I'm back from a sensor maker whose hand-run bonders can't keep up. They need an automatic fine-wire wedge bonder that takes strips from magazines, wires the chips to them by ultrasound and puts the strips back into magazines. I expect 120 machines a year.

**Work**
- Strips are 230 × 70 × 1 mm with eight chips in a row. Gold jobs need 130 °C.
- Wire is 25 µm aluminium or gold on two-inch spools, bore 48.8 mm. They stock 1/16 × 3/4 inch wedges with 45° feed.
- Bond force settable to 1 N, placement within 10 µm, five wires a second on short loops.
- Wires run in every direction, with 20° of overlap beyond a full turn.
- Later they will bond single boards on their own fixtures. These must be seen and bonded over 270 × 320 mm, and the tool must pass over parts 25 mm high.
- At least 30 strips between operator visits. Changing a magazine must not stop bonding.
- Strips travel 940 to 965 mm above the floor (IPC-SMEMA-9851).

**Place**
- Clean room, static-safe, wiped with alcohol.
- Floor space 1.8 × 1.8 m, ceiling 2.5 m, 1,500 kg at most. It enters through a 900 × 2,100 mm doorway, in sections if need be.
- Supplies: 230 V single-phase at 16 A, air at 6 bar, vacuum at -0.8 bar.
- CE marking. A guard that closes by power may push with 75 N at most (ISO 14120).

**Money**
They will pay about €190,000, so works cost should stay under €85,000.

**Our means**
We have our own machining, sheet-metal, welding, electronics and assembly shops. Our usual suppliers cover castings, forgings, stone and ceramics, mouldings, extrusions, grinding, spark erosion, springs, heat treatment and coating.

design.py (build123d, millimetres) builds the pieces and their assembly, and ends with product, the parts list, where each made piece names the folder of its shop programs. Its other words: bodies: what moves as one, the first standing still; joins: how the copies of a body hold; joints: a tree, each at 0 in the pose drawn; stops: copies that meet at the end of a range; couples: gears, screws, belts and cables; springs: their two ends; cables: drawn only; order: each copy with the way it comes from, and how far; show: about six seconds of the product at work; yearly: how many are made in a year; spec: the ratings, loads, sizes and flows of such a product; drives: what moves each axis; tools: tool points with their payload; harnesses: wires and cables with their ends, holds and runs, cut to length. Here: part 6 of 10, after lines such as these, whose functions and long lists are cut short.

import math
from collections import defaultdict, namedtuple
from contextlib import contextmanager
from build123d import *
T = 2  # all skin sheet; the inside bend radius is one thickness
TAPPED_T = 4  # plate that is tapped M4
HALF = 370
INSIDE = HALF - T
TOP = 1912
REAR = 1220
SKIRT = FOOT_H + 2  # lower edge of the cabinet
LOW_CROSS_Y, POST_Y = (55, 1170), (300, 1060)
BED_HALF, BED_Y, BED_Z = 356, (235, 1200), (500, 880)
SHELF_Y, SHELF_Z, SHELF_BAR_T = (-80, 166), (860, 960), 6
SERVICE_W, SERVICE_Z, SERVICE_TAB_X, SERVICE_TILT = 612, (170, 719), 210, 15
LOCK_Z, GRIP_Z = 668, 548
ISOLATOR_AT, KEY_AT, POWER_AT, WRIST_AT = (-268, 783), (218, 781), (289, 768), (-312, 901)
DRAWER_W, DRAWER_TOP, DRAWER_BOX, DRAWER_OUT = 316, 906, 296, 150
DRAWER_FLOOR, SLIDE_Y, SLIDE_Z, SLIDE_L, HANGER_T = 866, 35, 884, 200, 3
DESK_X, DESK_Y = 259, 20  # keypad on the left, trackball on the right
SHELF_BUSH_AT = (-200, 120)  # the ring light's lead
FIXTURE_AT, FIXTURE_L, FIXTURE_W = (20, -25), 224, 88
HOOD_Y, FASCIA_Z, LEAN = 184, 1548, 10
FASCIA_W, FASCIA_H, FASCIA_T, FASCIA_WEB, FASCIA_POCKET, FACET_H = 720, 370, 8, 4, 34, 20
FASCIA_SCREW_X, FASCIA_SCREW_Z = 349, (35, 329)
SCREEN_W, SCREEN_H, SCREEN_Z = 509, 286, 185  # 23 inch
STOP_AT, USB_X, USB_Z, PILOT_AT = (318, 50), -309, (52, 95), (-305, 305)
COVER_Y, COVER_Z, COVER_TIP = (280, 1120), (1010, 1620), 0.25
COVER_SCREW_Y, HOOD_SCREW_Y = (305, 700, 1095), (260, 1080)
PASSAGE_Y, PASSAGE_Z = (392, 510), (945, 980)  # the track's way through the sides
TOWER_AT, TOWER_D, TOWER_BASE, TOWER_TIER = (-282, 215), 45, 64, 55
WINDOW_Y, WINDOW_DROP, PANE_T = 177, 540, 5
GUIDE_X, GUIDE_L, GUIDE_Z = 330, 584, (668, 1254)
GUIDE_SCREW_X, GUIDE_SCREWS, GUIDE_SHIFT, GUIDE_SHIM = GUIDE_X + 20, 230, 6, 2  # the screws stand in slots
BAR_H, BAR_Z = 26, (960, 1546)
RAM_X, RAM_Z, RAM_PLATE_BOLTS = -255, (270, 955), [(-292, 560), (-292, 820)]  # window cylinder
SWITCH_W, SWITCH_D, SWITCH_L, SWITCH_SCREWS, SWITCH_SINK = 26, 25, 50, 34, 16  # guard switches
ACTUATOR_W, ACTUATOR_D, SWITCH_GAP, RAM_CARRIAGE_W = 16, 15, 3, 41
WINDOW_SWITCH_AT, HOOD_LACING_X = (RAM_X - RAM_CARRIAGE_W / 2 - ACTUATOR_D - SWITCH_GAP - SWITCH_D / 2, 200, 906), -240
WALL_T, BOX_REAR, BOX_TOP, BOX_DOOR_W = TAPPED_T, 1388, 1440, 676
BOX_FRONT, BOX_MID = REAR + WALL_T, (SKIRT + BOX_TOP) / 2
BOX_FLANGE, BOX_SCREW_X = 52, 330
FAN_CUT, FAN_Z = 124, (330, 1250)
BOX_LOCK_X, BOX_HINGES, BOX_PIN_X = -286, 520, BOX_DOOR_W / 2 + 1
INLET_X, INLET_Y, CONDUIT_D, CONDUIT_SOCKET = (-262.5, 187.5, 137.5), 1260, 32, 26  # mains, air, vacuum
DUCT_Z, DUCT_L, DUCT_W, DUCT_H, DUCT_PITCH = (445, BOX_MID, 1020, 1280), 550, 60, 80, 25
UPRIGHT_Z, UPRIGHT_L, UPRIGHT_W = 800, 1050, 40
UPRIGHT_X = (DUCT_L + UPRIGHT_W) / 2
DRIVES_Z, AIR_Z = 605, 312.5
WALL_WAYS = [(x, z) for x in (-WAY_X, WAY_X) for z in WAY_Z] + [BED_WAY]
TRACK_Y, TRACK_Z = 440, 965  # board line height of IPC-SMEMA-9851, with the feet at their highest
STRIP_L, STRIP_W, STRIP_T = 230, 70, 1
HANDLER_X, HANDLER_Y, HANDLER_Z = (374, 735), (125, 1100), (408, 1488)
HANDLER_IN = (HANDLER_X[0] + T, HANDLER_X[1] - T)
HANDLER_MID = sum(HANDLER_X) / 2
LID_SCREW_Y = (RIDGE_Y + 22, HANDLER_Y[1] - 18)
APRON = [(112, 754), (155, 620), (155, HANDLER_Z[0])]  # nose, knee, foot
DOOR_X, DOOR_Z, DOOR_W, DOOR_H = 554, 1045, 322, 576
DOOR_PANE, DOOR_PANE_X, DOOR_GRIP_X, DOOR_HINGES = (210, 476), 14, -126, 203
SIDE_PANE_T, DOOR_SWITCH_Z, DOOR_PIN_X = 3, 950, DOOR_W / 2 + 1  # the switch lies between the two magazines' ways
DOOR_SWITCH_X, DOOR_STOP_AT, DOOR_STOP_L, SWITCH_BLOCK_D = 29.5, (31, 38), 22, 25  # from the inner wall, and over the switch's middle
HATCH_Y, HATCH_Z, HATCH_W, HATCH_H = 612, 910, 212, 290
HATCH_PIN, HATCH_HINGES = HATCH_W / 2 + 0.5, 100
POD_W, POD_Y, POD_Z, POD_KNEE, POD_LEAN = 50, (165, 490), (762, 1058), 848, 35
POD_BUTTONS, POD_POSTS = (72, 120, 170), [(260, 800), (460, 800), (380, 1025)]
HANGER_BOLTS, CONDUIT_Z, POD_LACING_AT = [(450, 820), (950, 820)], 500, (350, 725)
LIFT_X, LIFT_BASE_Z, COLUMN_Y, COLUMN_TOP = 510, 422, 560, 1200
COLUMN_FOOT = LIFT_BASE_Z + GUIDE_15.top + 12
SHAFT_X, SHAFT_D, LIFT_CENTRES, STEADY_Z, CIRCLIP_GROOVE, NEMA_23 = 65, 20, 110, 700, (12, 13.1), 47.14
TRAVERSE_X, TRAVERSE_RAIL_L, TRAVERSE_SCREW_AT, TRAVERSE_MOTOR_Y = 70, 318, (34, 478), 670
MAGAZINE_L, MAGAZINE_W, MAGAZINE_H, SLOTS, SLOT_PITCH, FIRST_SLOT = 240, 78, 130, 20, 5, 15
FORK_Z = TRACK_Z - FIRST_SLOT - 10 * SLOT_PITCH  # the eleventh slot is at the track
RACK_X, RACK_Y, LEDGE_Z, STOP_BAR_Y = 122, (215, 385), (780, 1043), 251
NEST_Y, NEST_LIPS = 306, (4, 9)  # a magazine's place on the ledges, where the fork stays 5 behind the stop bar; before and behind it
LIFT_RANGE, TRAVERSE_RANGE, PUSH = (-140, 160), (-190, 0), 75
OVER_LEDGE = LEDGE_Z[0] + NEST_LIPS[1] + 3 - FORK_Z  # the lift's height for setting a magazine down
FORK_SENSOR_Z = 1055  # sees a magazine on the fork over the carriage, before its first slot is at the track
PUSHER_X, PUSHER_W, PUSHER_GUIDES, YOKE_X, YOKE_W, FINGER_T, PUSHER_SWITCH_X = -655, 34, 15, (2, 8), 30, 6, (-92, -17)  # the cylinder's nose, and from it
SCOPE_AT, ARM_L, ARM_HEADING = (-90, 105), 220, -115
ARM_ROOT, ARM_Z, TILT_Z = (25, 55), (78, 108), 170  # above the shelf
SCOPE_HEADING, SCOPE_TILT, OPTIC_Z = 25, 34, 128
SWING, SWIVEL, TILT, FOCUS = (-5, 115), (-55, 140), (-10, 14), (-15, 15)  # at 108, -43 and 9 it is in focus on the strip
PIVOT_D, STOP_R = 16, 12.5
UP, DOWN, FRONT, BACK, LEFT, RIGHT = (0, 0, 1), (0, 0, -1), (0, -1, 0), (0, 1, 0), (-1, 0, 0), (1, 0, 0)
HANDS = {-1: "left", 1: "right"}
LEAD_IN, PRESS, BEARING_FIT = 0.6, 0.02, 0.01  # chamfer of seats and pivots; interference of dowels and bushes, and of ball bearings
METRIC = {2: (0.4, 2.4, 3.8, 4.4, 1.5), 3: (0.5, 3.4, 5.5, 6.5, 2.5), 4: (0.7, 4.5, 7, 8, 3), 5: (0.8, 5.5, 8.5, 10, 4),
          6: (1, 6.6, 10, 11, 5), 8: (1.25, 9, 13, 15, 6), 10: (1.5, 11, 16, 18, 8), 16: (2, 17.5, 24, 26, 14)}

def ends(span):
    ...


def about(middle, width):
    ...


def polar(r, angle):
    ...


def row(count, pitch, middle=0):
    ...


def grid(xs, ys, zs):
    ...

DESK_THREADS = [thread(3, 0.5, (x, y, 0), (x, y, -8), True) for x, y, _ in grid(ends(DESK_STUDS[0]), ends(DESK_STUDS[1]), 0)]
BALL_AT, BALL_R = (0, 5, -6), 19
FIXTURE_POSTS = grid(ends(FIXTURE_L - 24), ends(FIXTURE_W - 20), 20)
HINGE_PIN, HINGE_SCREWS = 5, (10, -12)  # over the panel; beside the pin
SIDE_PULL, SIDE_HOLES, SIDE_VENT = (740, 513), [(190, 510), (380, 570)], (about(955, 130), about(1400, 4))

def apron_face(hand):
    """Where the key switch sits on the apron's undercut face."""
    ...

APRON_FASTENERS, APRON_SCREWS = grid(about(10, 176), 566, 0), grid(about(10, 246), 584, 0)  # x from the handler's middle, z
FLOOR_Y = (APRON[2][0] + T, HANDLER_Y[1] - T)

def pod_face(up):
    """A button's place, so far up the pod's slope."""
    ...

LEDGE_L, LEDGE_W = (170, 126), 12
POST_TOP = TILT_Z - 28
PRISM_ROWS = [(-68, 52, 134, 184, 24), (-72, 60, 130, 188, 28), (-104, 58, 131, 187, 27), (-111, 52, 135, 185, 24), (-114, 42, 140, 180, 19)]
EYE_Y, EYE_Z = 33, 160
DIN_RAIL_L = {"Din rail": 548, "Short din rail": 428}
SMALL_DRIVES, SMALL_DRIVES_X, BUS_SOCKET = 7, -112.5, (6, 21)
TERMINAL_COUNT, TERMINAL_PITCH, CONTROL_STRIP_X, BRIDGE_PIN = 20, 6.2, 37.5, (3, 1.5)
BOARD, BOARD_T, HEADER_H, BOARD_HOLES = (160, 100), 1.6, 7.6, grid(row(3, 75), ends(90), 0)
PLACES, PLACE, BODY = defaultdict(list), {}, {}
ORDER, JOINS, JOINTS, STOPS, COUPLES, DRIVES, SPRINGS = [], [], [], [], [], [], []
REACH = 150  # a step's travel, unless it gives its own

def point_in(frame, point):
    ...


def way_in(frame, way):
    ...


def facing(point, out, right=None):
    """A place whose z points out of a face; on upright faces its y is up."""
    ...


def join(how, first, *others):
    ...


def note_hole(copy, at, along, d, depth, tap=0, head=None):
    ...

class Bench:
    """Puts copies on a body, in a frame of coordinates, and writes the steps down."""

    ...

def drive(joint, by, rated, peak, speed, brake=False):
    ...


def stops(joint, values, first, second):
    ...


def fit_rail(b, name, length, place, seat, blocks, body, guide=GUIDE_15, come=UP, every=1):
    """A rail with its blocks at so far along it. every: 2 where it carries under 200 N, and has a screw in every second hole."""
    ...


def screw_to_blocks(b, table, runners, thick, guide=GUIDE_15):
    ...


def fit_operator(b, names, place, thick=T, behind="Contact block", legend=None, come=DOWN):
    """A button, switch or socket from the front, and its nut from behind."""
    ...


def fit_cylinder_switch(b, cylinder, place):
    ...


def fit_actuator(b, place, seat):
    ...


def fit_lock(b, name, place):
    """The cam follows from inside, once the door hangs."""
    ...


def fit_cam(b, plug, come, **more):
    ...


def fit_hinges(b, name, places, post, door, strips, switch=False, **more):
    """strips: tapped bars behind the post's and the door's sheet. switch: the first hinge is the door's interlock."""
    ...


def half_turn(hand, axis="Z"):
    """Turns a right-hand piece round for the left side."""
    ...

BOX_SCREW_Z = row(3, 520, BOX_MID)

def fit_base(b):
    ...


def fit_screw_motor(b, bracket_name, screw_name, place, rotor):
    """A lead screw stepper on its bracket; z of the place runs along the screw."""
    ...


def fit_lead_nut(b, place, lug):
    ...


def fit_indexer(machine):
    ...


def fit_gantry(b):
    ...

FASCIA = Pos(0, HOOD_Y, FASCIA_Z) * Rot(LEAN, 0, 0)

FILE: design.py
def fit_hood(b):
    sides, hood_tabs = {}, {}
    with b.group("hood") as g:
        roof = g.put("Hood roof")
        join("weld", roof, *g.step([g.copy("Lacing bar", facing((HOOD_LACING_X, y, TOP - T), DOWN, BACK)) for y in (480, 960)], DOWN))
        g.put("Lacing bar", facing((HOOD_LACING_X, REAR - T, 1660), FRONT, UP), FRONT, weld=roof)
        g.earth_point(roof, (HOOD_LACING_X + 50, REAR - T, BOX_TOP + 150), FRONT, DOWN)
        for hand in HANDS:
            with g.group(f"{HANDS[hand]} hood side", (hand, 0, 0)) as s:
                side = sides[hand] = s.put(f"Hood side {HANDS[hand]}", weld=roof)
                s.clinch_nuts(side, grid(hand * BOX_SCREW_X, REAR - T, BOX_SCREW_Z[2:]), FRONT)
                s.on(frame=FASCIA).clinch_nuts(side, grid(hand * FASCIA_SCREW_X, T, FASCIA_SCREW_Z), BACK, "Small clinch nut")
            x = hand * (INSIDE - TAPPED_T / 2)
            hood_tabs[hand] = [g.copy("Lap tab", Pos(x, y, SHELF_Z[1]) * half_turn(hand)) for y in HOOD_SCREW_Y]
            strips = [g.copy("Cover strip", Pos(x, sum(COVER_Y) / 2, z) * half_turn(hand) * half_turn(z - COVER_Z[1], "X")) for z in COVER_Z]
            join("weld", side, *g.step(hood_tabs[hand] + strips, [(-hand * 80, 0, 0), (0, 0, -800)]))
        t = g.on(frame=Pos(*TOWER_AT, TOP))
        tiers = [t.copy(f"Tower {tier}", (0, 0, TOWER_BASE + k * TOWER_TIER)) for k, tier in enumerate(("green", "amber", "red", "buzzer"))]
        t.screw("Button 4x10", roof, t.step([t.copy("Tower base"), *tiers])[0], grid(ends(32), 0, -T), UP, T)
    for hand in HANDS:
        b.screw("Button 4x6", f"Cabinet side {HANDS[hand]}-1", hood_tabs[hand], grid(hand * HALF, HOOD_SCREW_Y, SHELF_Z[1] - 14), (-hand, 0, 0), T)
    with b.on("window").group("window", [(0, 0, 120), (0, -400, 0)]) as g:
        pane = g.put("Window pane", (0, WINDOW_Y, sum(BAR_Z) / 2))
        g.put("Window top bar", Pos(0, WINDOW_Y, BAR_Z[1]) * Rot(0, 180, 0), glue=pane)
        bar = g.put("Window foot bar", (0, WINDOW_Y, BAR_Z[0]), DOWN, glue=pane)
        tongue = g.put("Window tongue", (RAM_X, HOOD_Y, BAR_Z[0] + 7), BACK)
        g.at(tongue).screw("Button 4x12", tongue, bar, grid(ends(60), 4, 0), FRONT, 4)
    b.at(tongue).screw("Button 4x12", tongue, "Window carriage-1", grid(0, 0, (-75, -50)), BACK, 4, come=[(0, -25, 0), (-RAM_X, 0, 0), (0, 0, -20), (0, -400, 0)])
    for hand in HANDS:
        guide = b.put("Window guide", Pos(hand * GUIDE_X, WINDOW_Y, GUIDE_Z[1]) * half_turn(hand, "Y"), (hand, 0, 0))
        b.screw("Button 4x10", [], guide, grid(hand * GUIDE_SCREW_X, HOOD_Y + T, row(3, GUIDE_SCREWS, GUIDE_Z[1])), FRONT, T,
                come=[(0, 20, 0), (0, 0, 100), (0, 160, 0), (hand * 200, 0, 0)])
    f = b.on(frame=FASCIA)
    with f.group("fascia", (0, *polar(-REACH, -LEAN))) as g:
        fascia = g.put("Fascia")
        monitor, _ = g.unit(["Monitor", "Screen"], come=BACK)
        g.screw("Cap 3x6", monitor, fascia, grid(ends(554), 2, about(SCREEN_Z, 230)), FRONT, 2)
        fit_operator(g, ["Stop body", "Stop head"], facing((STOP_AT[0], -FASCIA_T, STOP_AT[1]), FRONT), FASCIA_WEB, legend="Stop legend")
        for z in USB_Z:
            fit_operator(g, ["Usb socket"], facing((USB_X, -FASCIA_T, z), FRONT), FASCIA_WEB, "Usb nut")
        lamp = (PILOT_AT[0], -FASCIA_T, PILOT_AT[1])
        note_hole(fascia, point_in(FASCIA, lamp), way_in(FASCIA, BACK), 5, FASCIA_T, tap=5)
        g.put("Pilot lamp", facing(lamp, FRONT), FRONT)
    for hand in HANDS:
        f.screw("Button 4x12", fascia, sides[hand], grid(hand * FASCIA_SCREW_X, -FASCIA_T, FASCIA_SCREW_Z), BACK, FASCIA_T, clinch=T)


def fit_side_covers(b):
    """Each is unscrewed above the handler, tipped out by its own thickness, and drawn up through the gap beside the handler."""
    for hand, strip in zip(HANDS, ("Cover strip-2", "Cover strip-4")):
        rise, lean = polar(HANDLER_Z[1] - COVER_Z[0] + 10, COVER_TIP)
        with b.group(f"{HANDS[hand]} side cover", [(hand * lean, 0, rise), (hand * REACH, 0, 0)], turn={"at": (hand * HALF, 0, COVER_Z[0]), "axis": BACK, "angle": hand * COVER_TIP}) as g:
            cover = g.put("Side cover", (hand * (HALF - T / 2), 0, 0))
            g.put("Cover hook", Pos(hand * INSIDE, sum(COVER_Y) / 2, COVER_Z[0]) * half_turn(hand), (-hand, 0, 0), weld=cover)
        b.screw("Button 4x6", cover, strip, grid(hand * HALF, COVER_SCREW_Y, COVER_Z[1] - 14), (-hand, 0, 0), T)


def fit_console(b):
    top = SHELF_Z[1]
    from_below = [(0, 0, -40), (0, -200, 0), (0, 0, 400)]
    i = b.on(frame=facing((ISOLATOR_AT[0], 0, ISOLATOR_AT[1]), FRONT))
    pair = i.unit(["Isolator plate", "Isolator knob"], moving="isolator")
    i.put("Isolator contacts", (0, 0, -T), from_below)
    i.joint("isolator", "hinge", "frame", "isolator", (0, 0, 0), UP, (0, 90), holds_by=pair)
    fit_operator(b, ["Power switch", "Power keys"], facing((POWER_AT[0], 0, POWER_AT[1]), FRONT), come=[from_below[0], (-60, 0, 0), *from_below[1:]])
    fit_operator(b, ["Key switch", "Key"], facing((KEY_AT[0], 0, KEY_AT[1]), FRONT), come=from_below)
    fit_operator(b, ["Wrist socket"], facing((WRIST_AT[0], SHELF_Y[0], WRIST_AT[1]), FRONT), behind="Wrist nut", come=[(0, 0, -100), (0, 300, 0)])
    b.put("Shelf bush", (*SHELF_BUSH_AT, top), snap="Shelf-1")
    b.put("Keypad", (-DESK_X, DESK_Y, top))
    t = b.on(frame=Pos(DESK_X, DESK_Y, top))
    t.step([t.copy("Trackball"), t.copy("Trackball ball", BALL_AT)])
    for hand in HANDS:
        desk = b.on(frame=Pos(hand * DESK_X, DESK_Y, top))
        desk.step([desk.copy("Nut", facing((*stud["from"][:2], -T), DOWN)) for stud in DESK_THREADS], [(0, 0, -45), (0, 70, 0), (0, 0, -300), (-hand * 60, 0, 0), (0, -400, 0)])
    with b.on("service panel").group("service panel", [(0, *polar(50, 100)), (0, -300, 0)], turn={"at": (0, 0, SERVICE_Z[0]), "axis": RIGHT, "angle": 10}) as g:
        cover = g.put("Service panel")
        hooks = [g.put("Panel hook", (hand * SERVICE_TAB_X, 0, SERVICE_Z[0]), BACK, weld=cover) for hand in HANDS]
        g.put("Flush pull", facing((0, 0, GRIP_Z), FRONT), FRONT, snap=cover)
        plug = fit_lock(g, "service lock", facing((0, 0, LOCK_Z), FRONT))
    fit_cam(b, plug, [(0, 166, 0), (0, 0, 1200)])
    b.joint("service panel", "hinge", "frame", "service panel", (0, 0, SERVICE_Z[0]), RIGHT, (0, SERVICE_TILT), lifts_off=True, holds_by="hand", after={"service lock": 90})
    stops("service panel", [SERVICE_TILT], hooks[0], "Cross rail-1")
    b.put("Tray mat", (0, 0, top - 12), glue="Tool tray-1")


def fit_drawer(b):
    d, channels = b.on("drawer"), []
    for n in (1, 2):
        h = b.at(f"Drawer hanger-{n}")
        channels.append(b.put("Slide channel", h.frame, FRONT))
        h.screw("Button 3x6", channels[-1], f"Drawer hanger-{n}", grid(-1.5, ends(160), 0), RIGHT, 1.5)
    with d.group("drawer", FRONT) as g:
        drawer = g.put("Drawer")
        g.put("Drawer front", come=FRONT, weld=drawer)
        for channel in channels:
            h = g.on(frame=PLACE[channel])
            runner = h.put("Slide runner", come=RIGHT)
            h.screw("Button 3x6", runner, drawer, grid(-8.5, ends(130), 0), LEFT, 1.5, tapped=T)
        g.put("Keyboard", (0, -4, DRAWER_FLOOR + T), rests=drawer)
    b.joint("drawer", "slide", "frame", "drawer", (0, SLIDE_Y, SLIDE_Z), FRONT, (0, DRAWER_OUT), holds_by=[channel, runner])


def fit_fixture(b):
    with b.on(frame=Pos(*FIXTURE_AT, SHELF_Z[1])).group("fixture", [(0, 0, 5), (0, -400, 0)]) as g:
        base = g.put("Fixture base", rests="Shelf-1")
        upper = g.put("Fixture top", (0, 0, 29))
        g.screw("Cap 4x30", upper, base, [(x, y, 49) for x, y, _ in FIXTURE_POSTS], DOWN, 20, 4)
        g.screw("Button 4x10", g.put("Fixture clasp", (0, -FIXTURE_W / 2, 0), FRONT), [base, upper], grid(0, -FIXTURE_W / 2 - 3, (10, 39)), BACK, 3)


def fit_pivot(b, place, stem):
    """Wave washer, cap and screw on the end of a pivot; z of the place points away from the hub's face."""
    b = b.on(BODY[stem], b.frame * place)
    washer = b.put("Friction washer")
    b.put("Pivot cap", (0, 0, 0.7))
    b.screw("Button 6x12", [], stem, [(0, 0, 3.7)], DOWN, 3)
    return washer


def fit_microscope(machine):
    root = Pos(*SCOPE_AT, SHELF_Z[1]) * Rot(0, 0, ARM_HEADING)
    with machine.on(frame=root).group("microscope") as b:
        foot = b.put("Scope foot")
        pin = b.put("Stop pin", (-STOP_R, 0, ARM_ROOT[0] - 5), press=foot)
        arm = b.on("scope arm").put("Scope arm")
        b.joint("scope swing", "hinge", "frame", "scope arm", (0, 0, ARM_ROOT[0]), UP, SWING, holds_by=[fit_pivot(b, Pos(0, 0, ARM_ROOT[1]), foot), arm], after={"window": WINDOW_DROP})
        stops("scope swing", SWING, arm, pin)
        p = b.on("scope arm", root * Pos(ARM_L, 0, 0) * Rot(0, 0, SCOPE_HEADING - ARM_HEADING))
        post = p.put("Scope post", press=arm)
        s = p.on("scope swivel")
        swivel = s.put("Scope swivel")
        pin = s.put("Stop pin", (0, -STOP_R, POST_TOP - 3), press=swivel)
        s.joint("scope swivel", "hinge", "scope arm", "scope swivel", (0, 0, POST_TOP), UP, SWIVEL, holds_by=[fit_pivot(s, facing((0, 0, ARM_Z[0]), DOWN), swivel), post])
        stops("scope swivel", SWIVEL, post, pin)
        pin = s.put("Stop pin", facing((-STOP_R, 5, TILT_Z), FRONT), FRONT, press=swivel)
        t = s.on("scope tilt", s.frame * Pos(0, 0, TILT_Z) * Rot(0, SCOPE_TILT, 0))
        focus, carrier = t.unit(["Focus drive", "Scope carrier"], come=FRONT, moving="scope")
        t.joint("scope tilt", "hinge", "scope swivel", "scope tilt", (0, 0, 0), BACK, TILT, holds_by=[s.put("Tilt knob", (0, 0, TILT_Z), FRONT), focus])
        stops("scope tilt", TILT, focus, pin)
        t.joint("scope focus", "slide", "scope tilt", "scope", (0, 0, 45), RIGHT, FOCUS, holds_by=[focus, carrier])
        m = t.on("scope")
        m.step([m.copy("Microscope")] + [m.copy("Eyepiece", (PRISM_ROWS[-1][0], y, EYE_Z)) for y in (-EYE_Y, EYE_Y)], LEFT)
        m.screw("Set 4x6", [], carrier, [(31, 0, OPTIC_Z + 47)], DOWN, 9.02)
        light = m.put("Ring light", (0, 0, OPTIC_Z), RIGHT)
        for turn in (0, 120, 240):
            m.on(frame=PLACE[light] * Rot(turn, 0, 0)).screw("Set 4x6", [], light, [(54, 0, 40)], DOWN, 13)
    machine.screw("Cap 5x20", ["Shelf bar-1", "Shelf-1"], foot, [(SCOPE_AT[0] + u, SCOPE_AT[1] + v, SHELF_Z[1] - T - SHELF_BAR_T) for u, v in (polar(11, a) for a in (0, 120, 240))],
                  UP, T + SHELF_BAR_T, come=[(0, 0, -75), (0, -400, 0)])


MAINS_STRIP, CONTROL_STRIP = "Terminal strip-1", "Terminal strip-2"
# Each rail's middle as seen from behind, and x of what it carries
RAIL_DEVICES = {("Din rail", 0, 1150): [("Terminal strip", 212), ("Breaker", 127), ("Mains filter", 84), ("Drive breaker", 49), ("Branch breaker", 31), ("Branch breaker", 13),
                                        ("Contactor", -30), ("Contactor", -80), ("Control supply", -150), ("Drive supply", -225), ("Drive fuse", -267)],
                ("Short din rail", -60, 895): [("Heater relay", 137.5), ("Terminal strip", CONTROL_STRIP_X), ("Rail bus", SMALL_DRIVES_X),
                                               *[("Small drive", x) for x in row(SMALL_DRIVES, DUCT_PITCH, SMALL_DRIVES_X)], ("Safety relay", -225), ("Fuse module", -262.5)]}


def fit_electrics(b):
    with b.group("electrics", BACK) as g:
        wall = g.put("Mounting wall")
        g.step([g.copy("Grommet strip", (x, REAR + WALL_T / 2, z)) for x, z in WALL_WAYS], "wound")  # pushed onto the edge from a roll
        w = g.on(frame=facing((0, BOX_FRONT, 0), BACK))  # as seen from behind: x to the right, y up
        for (name, middle, z), devices in RAIL_DEVICES.items():
            rail = w.put(name, (middle, z, 0))
            w.screw("Button 4x6", rail, wall, grid(row(3, DIN_RAIL_L[name] / 2 - 14, middle), z, 1), DOWN, 1)
            for device, x in devices:
                copy = w.put(device, (x, z, 2), snap=rail)
                if copy == CONTROL_STRIP:
                    w.at(copy).put("Terminal bridge", snap=copy)
        for z in DUCT_Z:
            w.screw("Button 4x6", w.put("Duct", (0, z, 0)), wall, grid(ends(350), z, 2), DOWN, 2)
        for hand in HANDS:
            duct = w.put("Upright duct", Pos(-hand * UPRIGHT_X, UPRIGHT_Z, 0) * Rot(0, 0, 90))
            w.at(duct).screw("Button 4x6", duct, wall, grid(ends(600), 0, 2), DOWN, 2)
        for x in row(4, 2 * DUCT_PITCH):
            w.screw("Cap 4x10", w.put("Servo drive", (x, DRIVES_Z, 0)), wall, grid(x, about(DRIVES_Z, 156), 3), DOWN, 3)
        for name, x in (("Generator board", 185), ("Interface board", -185)):
            p = w.on(frame=w.frame * Pos(x, DRIVES_Z, 0))
            posts = p.step([p.copy("Standoff", at) for at in BOARD_HOLES])
            for at in BOARD_HOLES:
                note_hole(wall, point_in(p.frame, at), FRONT, 3, WALL_T, 3)
            p.put(name, (0, 0, 10))
            p.screw("Cap 3x6", [], posts, [(u, v, 10 + BOARD_T) for u, v, _ in BOARD_HOLES], DOWN, BOARD_T)
        island, bar = w.put("Valve island", (-50, AIR_Z - 16, 0)), w.put("Earth bar", (150, 350, 0))
        regulator = w.put("Air service unit", (-205, AIR_Z, 0))
        w.at(island).screw("Cap 4x20", island, wall, grid((-73, 103), 0, 22), DOWN, 22, 6)
        w.at(regulator).screw("Cap 4x10", regulator, wall, grid(ends(56), 28, 3), DOWN, 3)
        w.at(bar).screw("Cap 4x10", bar, wall, grid(ends(182), 0, 3), DOWN, 3)
    with b.group("electrics box", BACK) as g:
        floor = g.put("Box floor", (0, 0, SKIRT))
        sides = [g.put("Box side", Pos(hand * HALF, BOX_FRONT, BOX_MID) * half_turn(hand, "Y"), weld=floor) for hand in HANDS]
        g.put("Box hinge strip", facing((BOX_PIN_X + HINGE_SCREWS[0], BOX_REAR - T, BOX_MID), BACK), [(-100, 0, 0), (0, 200, 0)], weld=sides[1])
        g.earth_point(floor, (-UPRIGHT_X, 1335, SKIRT + T), UP, FRONT)
        roof = g.put("Box roof", (0, 0, BOX_TOP - T), weld=sides)
        rebates = [g.put("Side rebate", Pos(0, 0, BOX_MID) * half_turn(hand, "Y"), [(-hand * 100, 0, 0), (0, 200, 0)], weld=side) for hand, side in zip(HANDS, sides)]
        rebates += [g.put("End rebate", Pos(0, 0, BOX_MID) * half_turn(hand, "Y"), BACK, weld=end) for hand, end in zip(HANDS, (floor, roof))]
        g.put("Door gasket", (0, 0, BOX_MID), "wound", glue=rebates)  # stuck on from a roll
        for hand in HANDS:
            fit_operator(g, ["Conduit gland"], facing((hand * HALF, INLET_Y, BOX_MID), (hand, 0, 0)), behind="Conduit nut")
        for name, x in zip(("Gland", "Hose gland", "Hose gland"), INLET_X):
            fit_operator(g, [name], Pos(x, INLET_Y, BOX_TOP), behind="Gland nut")
    for hand, side in zip(HANDS, sides):
        b.screw("Cap 5x20", [side, wall], wall, grid(hand * BOX_SCREW_X, BOX_FRONT + T, BOX_SCREW_Z), FRONT, T + WALL_T, clinch=T, come=[(0, 30, 0), (-hand * 15, 0, 0), (0, 200, 0)])


def fit_rear_door(b):
    for name, duct in (("Duct lid", "Duct"), ("Upright lid", "Upright duct")):
        for n, place in enumerate(PLACES[duct], 1):
            b.put(name, place * Pos(0, 0, DUCT_H), BACK, snap=f"{duct}-{n}")
    with b.on("rear door").group("rear door", BACK) as g:
        door = g.put("Box door")
        strip = g.put("Box hinge strip", facing((BOX_PIN_X + HINGE_SCREWS[1], BOX_REAR - T, BOX_MID), BACK), FRONT, weld=door)
        g.put("Lacing bar", facing((80, BOX_REAR - T, 215), FRONT), FRONT, weld=door)
        g.earth_point(door, (160, BOX_REAR - T, 175), FRONT, RIGHT)
        plug = fit_lock(g, "rear lock", facing((BOX_LOCK_X, BOX_REAR, BOX_MID), BACK, DOWN))
    fit_hinges(b, "rear door", [facing((BOX_PIN_X, BOX_REAR, z), BACK, RIGHT) for z in row(3, BOX_HINGES, BOX_MID)], "Box side-2", door, ("Box hinge strip-1", strip), after={"rear lock": 90})
    fit_cam(b, plug, [(0, -15, 0), (0, 0, FAN_Z[0] - BOX_MID - 26), (-BOX_LOCK_X, 0, 0), (0, 300, 0)], turn={"at": (BOX_LOCK_X, BOX_REAR, BOX_MID), "axis": BACK, "angle": 90})
    for name, z in zip(("Filter fan", "Outlet filter"), FAN_Z):
        b.on("rear door").put(name, facing((0, BOX_REAR, z), BACK), BACK, snap=door)


BASE_SCREW_X, BASE_SCREW_Y = 116, (420, 720)


def fit_collar(b, z):
    collar = b.put("Stop collar", (SHAFT_X, COLUMN_Y, z), (0, 0, COLUMN_TOP + 20 - z))
    b.at(collar).screw("Set 6x6", [], collar, [(16, 0, 0)], LEFT, 6)
    return collar

def fit_lift(b, end):
    lift, traverse = f"{end} lift", f"{end} traverse"
    x, z = TRAVERSE_SCREW_AT
    under = LIFT_BASE_Z - 12
    base = b.put("Lift base")
    middle = COLUMN_Y + sum(TRAVERSE_RANGE) / 2
    runners = [r for hand in HANDS for r in fit_rail(b, "Traverse rail", TRAVERSE_RAIL_L, Pos(hand * TRAVERSE_X, middle, LIFT_BASE_Z) * Rot(0, 0, 90), base,
                                                     about(COLUMN_Y - middle, 68)[:1 + (hand < 0)], traverse, every=2)]  # the column stands on three blocks
    for y in about(middle, TRAVERSE_RAIL_L + 10):  # they meet the blocks 1.3 beyond the travel, and 1.7 before the home sensor
        note_hole(base, point_in(b.frame, (-TRAVERSE_X + 4, y, under)), UP, 6 - PRESS, 12)
        b.put("Traverse stop", (-TRAVERSE_X + 4, y, under + 1), press=base)
    with b.on(traverse).group(f"{end} column") as c:
        table = c.put("Traverse plate")
        lug = c.put("Nut block", (x, COLUMN_Y - 66, z))
        c.screw("Cap 4x16", table, lug, grid(about(x, 22), COLUMN_Y - 59, COLUMN_FOOT - 12), UP, 12, 5)
        nut = fit_lead_nut(c, facing((x, COLUMN_Y - 66, z), FRONT), lug)
        back = c.put("Column back")
        c.sensor("Home sensor", back, (-35, COLUMN_Y + 58, FORK_Z + LIFT_RANGE[0] + 5), FRONT, 12, 30)
        c.sensor("Magazine sensor", back, (-35, COLUMN_Y + 58, FORK_SENSOR_Z), FRONT, 12, -4.5)
        c.screw("Cap 5x20", table, back, grid(ends(160), COLUMN_Y + 64, COLUMN_FOOT - 12), UP, 12, 6)
        shafts = c.step([c.copy("Guide shaft", (hand * SHAFT_X, COLUMN_Y, COLUMN_FOOT)) for hand in HANDS])
        c.screw("Cap 6x20", table, shafts, grid(ends(2 * SHAFT_X), COLUMN_Y, COLUMN_FOOT - 12), UP, 12, 7)
        steady = c.put("Screw steady", (0, COLUMN_Y, STEADY_Z), FRONT)
        c.screw("Cap 5x20", back, steady, grid(ends(24), COLUMN_Y + 70, STEADY_Z + 8), FRONT, 12)
        outer, inner = c.unit(["Steady bearing outer", "Steady bearing inner"], (0, COLUMN_Y, STEADY_Z + 5), moving=f"{lift} screw")
        join("press", steady, outer)
        c.put("Steady circlip", (0, COLUMN_Y, STEADY_Z + CIRCLIP_GROOVE[0]), snap=steady)
        collars = [fit_collar(c, FORK_Z + LIFT_RANGE[0] - 7)]
        with c.on(lift).group(f"{end} carriage", (0, 0, 520)) as g:
            carriage = g.put("Lift carriage", (0, COLUMN_Y, FORK_Z))
            bushes = g.step([g.copy("Ball bush", (hand * SHAFT_X, COLUMN_Y, FORK_Z)) for hand in HANDS])
            join("press", carriage, *bushes)
            fork = g.put("Lift fork", (0, TRACK_Y, FORK_Z), DOWN)
            g.put("Locating pin", (0, TRACK_Y, FORK_Z), press=fork)
            g.screw("Cap 5x20", fork, carriage, grid(ends(120), COLUMN_Y - 30, FORK_Z - 10), UP, 10)
            ball_nut, screw = g.step([g.copy("Lift nut", (0, COLUMN_Y, FORK_Z + 80)), g.copy("Lift screw", (0, COLUMN_Y, COLUMN_TOP), f"{lift} screw")])
            g.at(ball_nut).screw("Cap 4x20", ball_nut, carriage, [(*polar(16, a), 10) for a in (45, 135, 225, 315)], DOWN, 10)
        collars.append(fit_collar(c, FORK_Z + 80 + LIFT_RANGE[1] + 7))
        for value, collar in zip(LIFT_RANGE, collars):
            stops(lift, [value], bushes[1], collar)
        top = c.put("Column top")
        c.screw("Cap 6x20", top, shafts, grid(ends(2 * SHAFT_X), COLUMN_Y, COLUMN_TOP + 10), DOWN, 10)
        c.screw("Cap 5x20", top, back, grid(ends(160), COLUMN_Y + 64, COLUMN_TOP + 10), DOWN, 10)
        t = c.on(frame=c.frame * Pos(0, COLUMN_Y, COLUMN_TOP))
        support, collar = t.unit(["Screw support", "Support ring"], moving=f"{lift} screw")
        join("press", screw, collar, inner)  # the support's lock nut clamps the first ring, and the second is a push fit
        t.screw("Cap 4x16", support, top, grid(ends(30), ends(30), 20), DOWN, 10, 2, tapped=10)
        motor, shaft = t.unit(["Lift motor", "Lift motor shaft"], (0, LIFT_CENTRES, 0), DOWN, f"{lift} rotor")
        t.screw("Cap 4x16", [], motor, grid(ends(NEMA_23), about(LIFT_CENTRES, NEMA_23), 10), DOWN, 10)
        pulleys = []
        for body, y in ((f"{lift} rotor", LIFT_CENTRES), (f"{lift} screw", 0)):
            pulleys.append(t.on(body).put("Lift pulley", (0, y, 35)))
            t.at(pulleys[-1]).screw("Set 4x6", [], pulleys[-1], [(11, 0, -7.5)], LEFT, 7)
            t.joint(body, "hinge", traverse, body, (0, y, 0), UP)
        belt = t.put("Lift belt", Pos(0, 0, 35) * Rot(0, 0, 90), "wound")  # endless, and slipped over its pulleys
    screw_to_blocks(b, table, runners, 12)
    with b.group(f"{end} traverse drive", BACK) as d:
        bracket, stepper, spindle = fit_screw_motor(d, "Traverse motor bracket", "Traverse screw", facing((x, TRAVERSE_MOTOR_Y, z), FRONT), f"{traverse} screw")
        d.sensor("Home sensor", bracket, (x, TRAVERSE_MOTOR_Y - 8, COLUMN_FOOT - 13), FRONT, 8, 28.5)
    b.screw("Cap 4x16", base, bracket, grid(about(x, 26), TRAVERSE_MOTOR_Y - 4, under), UP, 12, 5)
    with b.group(f"{end} rack") as r:
        bar, sides = r.put("Stop bar", (0, STOP_BAR_Y, LEDGE_Z[1])), []
        for hand in HANDS:
            outside, inward = hand * (RACK_X + 8), (-hand, 0, 0)
            sides.append(r.put(f"Rack side {HANDS[hand]}", (hand * (RACK_X + 4), 0, 0), (hand, 0, 0)))
            r.screw("Sunk 4x16", sides[-1], bar, grid(outside, STOP_BAR_Y, about(LEDGE_Z[1] - 17, 18)), inward, 8)
            for name, long, level in zip(("Lower ledge", "Upper ledge"), LEDGE_L, LEDGE_Z):
                y = RACK_Y[1] - long / 2
                r.screw("Sunk 4x16", sides[-1], r.put(name, (hand * (RACK_X - LEDGE_W / 2), y, level), BACK), grid(outside, about(y, long - 40), level - 6), inward, 8, tapped=LEDGE_W)
                if hand * b.frame.position.X > 0:  # looks at the end of a nested magazine's rear wall
                    r.sensor("Magazine sensor", sides[-1], (hand * RACK_X, NEST_Y + MAGAZINE_W / 2 - 3, level + 8), inward, 8, -0.5)
    for hand, side in zip(HANDS, sides):
        b.screw("Cap 4x16", base, side, grid(hand * (RACK_X + 4), about(sum(RACK_Y) / 2, 130), under), UP, 12, 5)
    b.on(lift).put("Magazine", (0, TRACK_Y, FORK_Z), rests=fork)
    b.joint(traverse, "slide", "frame", traverse, (0, COLUMN_Y, COLUMN_FOOT), BACK, TRAVERSE_RANGE, after={lift: OVER_LEDGE})
    b.joint(lift, "slide", traverse, lift, (0, COLUMN_Y, FORK_Z), UP, LIFT_RANGE)
    COUPLES.extend([{"follows": f"{traverse} screw", "drive": traverse, "ratio": 45, "between": [spindle, nut], "unit": True},
                    {"follows": f"{lift} screw", "drive": lift, "ratio": -90, "between": [screw, ball_nut], "unit": True},
                    {"follows": f"{lift} rotor", "drive": f"{lift} screw", "between": pulleys, "belt": belt}])
    drive(traverse, (stepper, spindle), 100, 120, 80)
    drive(lift, (motor, shaft), 400, 800, 60, brake=True)
    return base


def fit_pod(b, hand, wall):
    with b.on(frame=Pos(hand * (HANDLER_X[1] + (POD_W - T) / 2), 0, 0)).group(f"{HANDS[hand]} pod", (hand, 0, 0)) as g:
        cheek = g.put("Pod cheek", (hand * POD_W / 2, 0, 0))
        posts = [g.put("Pod post", Pos(0, y, z) * half_turn(hand), (-hand, 0, 0), weld=cheek) for y, z in POD_POSTS]
        band = g.put("Pod band", come=(-hand, 0, 0), weld=cheek)
        g.put("Pod back", come=BACK, weld=[cheek, band])
        fit_operator(g, ["Button body", "Red button"], pod_face(POD_BUTTONS[0]))
        fit_operator(g, ["Button body", "Green button"], pod_face(POD_BUTTONS[1]))
        fit_operator(g, ["Stop body", "Stop head"], pod_face(POD_BUTTONS[2]), legend="Stop disc")
    b.screw("Button 4x10", wall, posts, [(hand * HANDLER_IN[1], y, z) for y, z in POD_POSTS], (hand, 0, 0), T, come=[(-hand * 20, 0, 0), (0, 60, 0), (0, 0, 900)])


def fit_handler(b, hand, end):
    side, out, inward = HANDS[hand], (hand, 0, 0), (-hand, 0, 0)
    middle, low, hatch_face = hand * HANDLER_MID, HANDLER_Z[0], facing((hand * HANDLER_X[1], HATCH_Y, HATCH_Z), out, BACK)
    rail = b.put(f"Hanger rail {side}", (hand * HALF, sum(POST_Y) / 2, low), out)
    posts = [f"Frame post-{n}" for n in ((1, 2) if hand < 0 else (3, 4))]
    b.screw("Cap 8x40", [rail, f"Cabinet side {side}-1"], posts, grid(hand * (HALF + 40), POST_Y, low - 24), inward, 40 + T, 10)
    b.step([b.copy("Hanger spacer", facing((hand * BED_HALF, y, z), out)) for y, z in HANGER_BOLTS], out)
    with b.group(f"{end} housing", out) as g:
        floor = g.put(f"Handler floor {side}")
        g.earth_point(floor, (hand * 620, 980, low + T), UP, BACK)
        under = g.put("Floor strip", (middle, 840, low), DOWN, weld=floor)
        with g.group(f"{side} outer wall", out) as w:
            outer = w.put(f"Outer wall {side}", weld=floor)
            strips = [w.put("Hinge strip", facing((hand * (DOOR_X + DOOR_PIN_X + HINGE_SCREWS[0]), HANDLER_Y[0] + T, DOOR_Z), FRONT), BACK, weld=outer)]
            hatch_strips = [w.put("Hatch strip", hatch_face * Pos(HATCH_PIN + HINGE_SCREWS[0], 0, -T), inward, weld=outer)]
            w.put("Lacing bar", facing((hand * HANDLER_IN[1], *POD_LACING_AT), inward, UP), inward, weld=outer)
        inner = g.put(f"Inner wall {side}", come=inward, weld=floor)
        walls = [inner, outer]
        with g.group(f"{side} back", BACK) as s:
            back = s.put(f"Handler back {side}", weld=walls)
            s.clinch_nuts(back, [(middle, LID_SCREW_Y[1], HANDLER_Z[1] - 2 * T)], DOWN, "Small clinch nut")
        with g.group(f"{side} brow") as s:
            brow = s.put("Handler brow", (middle, 0, 0), weld=walls)
            s.clinch_nuts(brow, [(middle, LID_SCREW_Y[0], HANDLER_Z[1] - 2 * T)], DOWN, "Small clinch nut")
        bar = g.put("Apron bar", Pos(middle, FLOOR_Y[0] + 2.5, 0) * half_turn(hand), FRONT, weld=walls)
        g.clinch_nuts(floor, grid(hand * (LIFT_X + BASE_SCREW_X), BASE_SCREW_Y, low), DOWN)
        g.screw("Cap 4x20", [g.put("Distribution box", (middle, 840, low + T)), floor], under, grid(middle, about(840, 120), low + T + 20), DOWN, 20 + T, 8)
        g.put("Flush pull", facing((hand * HANDLER_X[1], *SIDE_PULL), out), out, snap=outer)
        fit_operator(g, ["Conduit gland"], facing((middle, HANDLER_Y[1], 500), BACK), behind="Conduit nut")
        g.put("Side pane", (hand * (HANDLER_IN[0] + SIDE_PANE_T / 2), 0, 0), [(hand * 60, 0, 0), (0, 0, -160), (0, -400, 0)], glue=inner)
        s = g.on(frame=Pos(hand * HANDLER_IN[0], HANDLER_Y[0] + T + DOOR_STOP_L + SWITCH_BLOCK_D / 2, DOOR_SWITCH_Z) * half_turn(hand))
        holder, seat, ahead = s.put("Switch block", come=RIGHT), (DOOR_STOP_AT[0], -hand * SWITCH_BLOCK_D / 2, DOOR_STOP_AT[1]), (0, -hand, 0)
        s.screw("Button 4x10", inner, holder, grid(-T, 0, (-60, 2)), RIGHT, T)
        note_hole(holder, point_in(s.frame, seat), BACK, 5, 10, 5)
        stop = s.put("Door stop", facing(seat, ahead), ahead)
        x, y = HANDLER_IN[0] + DOOR_SWITCH_X, HANDLER_Y[0] + T + TAPPED_T + ACTUATOR_D + SWITCH_GAP + SWITCH_D / 2
        switch = g.put("Door switch", Pos(hand * x, y, DOOR_SWITCH_Z) * Rot(0, 0, 180) * half_turn(hand, "Y"), out)
        g.screw("Cap 4x20", switch, holder, grid(hand * (x + SWITCH_W / 2), y, about(DOOR_SWITCH_Z, SWITCH_SCREWS)), inward, SWITCH_W, SWITCH_SINK)
        eye = g.put("Strip sensor", facing((hand * HANDLER_IN[0], TRACK_Y, PASSAGE_Z[0] - 9), out), out)
        g.at(eye).screw("Button 3x6", inner, eye, [(0, 2, -T)], UP, T)
        note_hole(inner, point_in(PLACE[eye], (0, -7, 0)), inward, 3.2, T)
    for bolt in b.step([b.copy("Hanger bolt", facing((hand * HANDLER_IN[0], y, z), out)) for y, z in HANGER_BOLTS], [(hand * 60, 0, 0), (0, 0, 900)]):
        note_hole(inner, PLACE[bolt].position, inward, METRIC[10][1], T)
    with b.on(frame=Pos(hand * LIFT_X, 0, 0)).group(f"{end} lift", [(0, 0, 60), (hand * 40, 0, 0), (0, 160, 0), (0, 0, 1500)]) as g:
        base = fit_lift(g, end)
    b.screw("Cap 5x20", [base, floor], rail, grid(hand * (LIFT_X - BASE_SCREW_X), BASE_SCREW_Y, LIFT_BASE_Z), DOWN, 12 + T, 5)
    b.screw("Cap 5x20", base, floor, grid(hand * (LIFT_X + BASE_SCREW_X), BASE_SCREW_Y, LIFT_BASE_Z), DOWN, 12, 5, clinch=T)
    if hand < 0:
        p = b.on(frame=Pos(PUSHER_X, TRACK_Y, TRACK_Z + STRIP_T / 2))
        with p.group("pusher", LEFT) as g:
            cylinder, ram = g.unit(["Pusher cylinder", "Pusher rod"], moving="pusher")
            g.screw("Cap 3x10", g.on("pusher").put("Pusher finger", come=RIGHT), ram, grid(YOKE_X[1] + FINGER_T, ends(23), 0), LEFT, FINGER_T)
            g.elbows(cylinder, [(-30, -PUSHER_W / 2, 0)], FRONT, LEFT)
            g.elbows(cylinder, [(-108, -PUSHER_W / 2, 0)], FRONT, RIGHT)
            for x in PUSHER_SWITCH_X:  # home: the lift may move; out: unless it gets there in time, a strip has jammed and it draws back
                fit_cylinder_switch(g, cylinder, facing((x, -2, 8), UP, FRONT))
        bracket = p.put("Pusher bracket", come=[(0, 0, -5), (5, 0, 0), (0, 170, 0), (-200, 0, 0)])
        p.screw("Cap 3x20", cylinder, bracket, [(-7, PUSHER_W / 2 - 4, 8), (-50, 4 - PUSHER_W / 2, 8)], DOWN, 16)
        p.screw("Button 4x6", outer, bracket, grid(-HANDLER_X[1] - PUSHER_X, ends(22), -45), RIGHT, T)
        p.joint("pusher", "slide", "frame", "pusher", (0, 0, 0), RIGHT, (0, PUSH))
        drive("pusher", (cylinder, ram), 4, 5.7, 200)  # at its own 2 bar; an empty magazine tips at 9 N in its top slot
    fit_pod(b, hand, outer)
    with b.group(f"{end} apron", FRONT) as g:
        front = g.put(f"Apron {side}")
        fit_operator(g, ["Key switch", "Key"], apron_face(hand))
    b.screw("Button 4x10", front, bar, [(middle + hand * x, APRON[2][0], z) for x, z, _ in APRON_SCREWS], BACK, T)
    heads = [(middle + hand * x, APRON[2][0], z) for x, z, _ in APRON_FASTENERS]
    b.step([b.copy("Panel screw", facing(at, FRONT)) for at in heads], FRONT)
    for at in heads:
        note_hole(front, at, BACK, 6.6, T)
    d = b.on(f"{end} door", Pos(hand * DOOR_X, HANDLER_Y[0], DOOR_Z) * half_turn(hand, "Y"))
    with d.group(f"{end} door", FRONT) as g:
        door = g.put("Handler door")
        strips.append(g.put("Hinge strip", facing((DOOR_PIN_X + HINGE_SCREWS[1], T, 0), FRONT), BACK, weld=door))
        opposite = Pos(HANDLER_IN[0] + DOOR_SWITCH_X - DOOR_X, T, hand * (DOOR_SWITCH_Z - DOOR_Z))
        pad = g.put("Actuator pad", opposite, BACK, weld=door)
        g.put("Door pane", (DOOR_PANE_X, T, 0), BACK, glue=door)
        g.put("Flush pull", facing((DOOR_GRIP_X, 0, 0), FRONT, UP), FRONT, snap=door)
        fit_actuator(g, opposite * Pos(0, TAPPED_T, 0), pad)
    fit_hinges(d.on("frame"), f"{end} door", [facing((DOOR_PIN_X, 0, z), FRONT) for z in ends(2 * DOOR_HINGES)], outer, door, strips)
    stops(f"{end} door", [0], door, stop)
    h = b.on(f"{end} hatch", hatch_face)
    with h.group(f"{end} hatch") as g:
        hatch = g.put("Hatch")
        hatch_strips.append(g.put("Hatch strip", (HATCH_PIN + HINGE_SCREWS[1], 0, -T), DOWN, weld=hatch))
        plug = fit_lock(g, f"{end} hatch lock", Pos(52 - HATCH_W / 2, 0, 0) * Rot(0, 0, 90))
    fit_hinges(h.on("frame"), f"{end} hatch", [Pos(HATCH_PIN, hand * y, 0) for y in ends(2 * HATCH_HINGES)], outer, hatch, hatch_strips, switch=True, after={f"{end} hatch lock": 90})
    fit_cam(b, plug, [(-hand * 20, 0, 0), (0, 0, 900)])
    lid = b.put("Handler lid", (middle, 0, 0))
    b.screw("Button 4x6", lid, [brow, back], grid(middle, LID_SCREW_Y, HANDLER_Z[1]), DOWN, T, clinch=T)


for fit in (fit_base, fit_indexer, fit_gantry, fit_console, fit_hood, fit_microscope, fit_drawer, fit_fixture, fit_electrics):
    fit(Bench(ORDER))
fit_handler(Bench(ORDER), -1, "input")
fit_handler(Bench(ORDER), 1, "output")
fit_side_covers(Bench(ORDER))
fit_rear_door(Bench(ORDER))
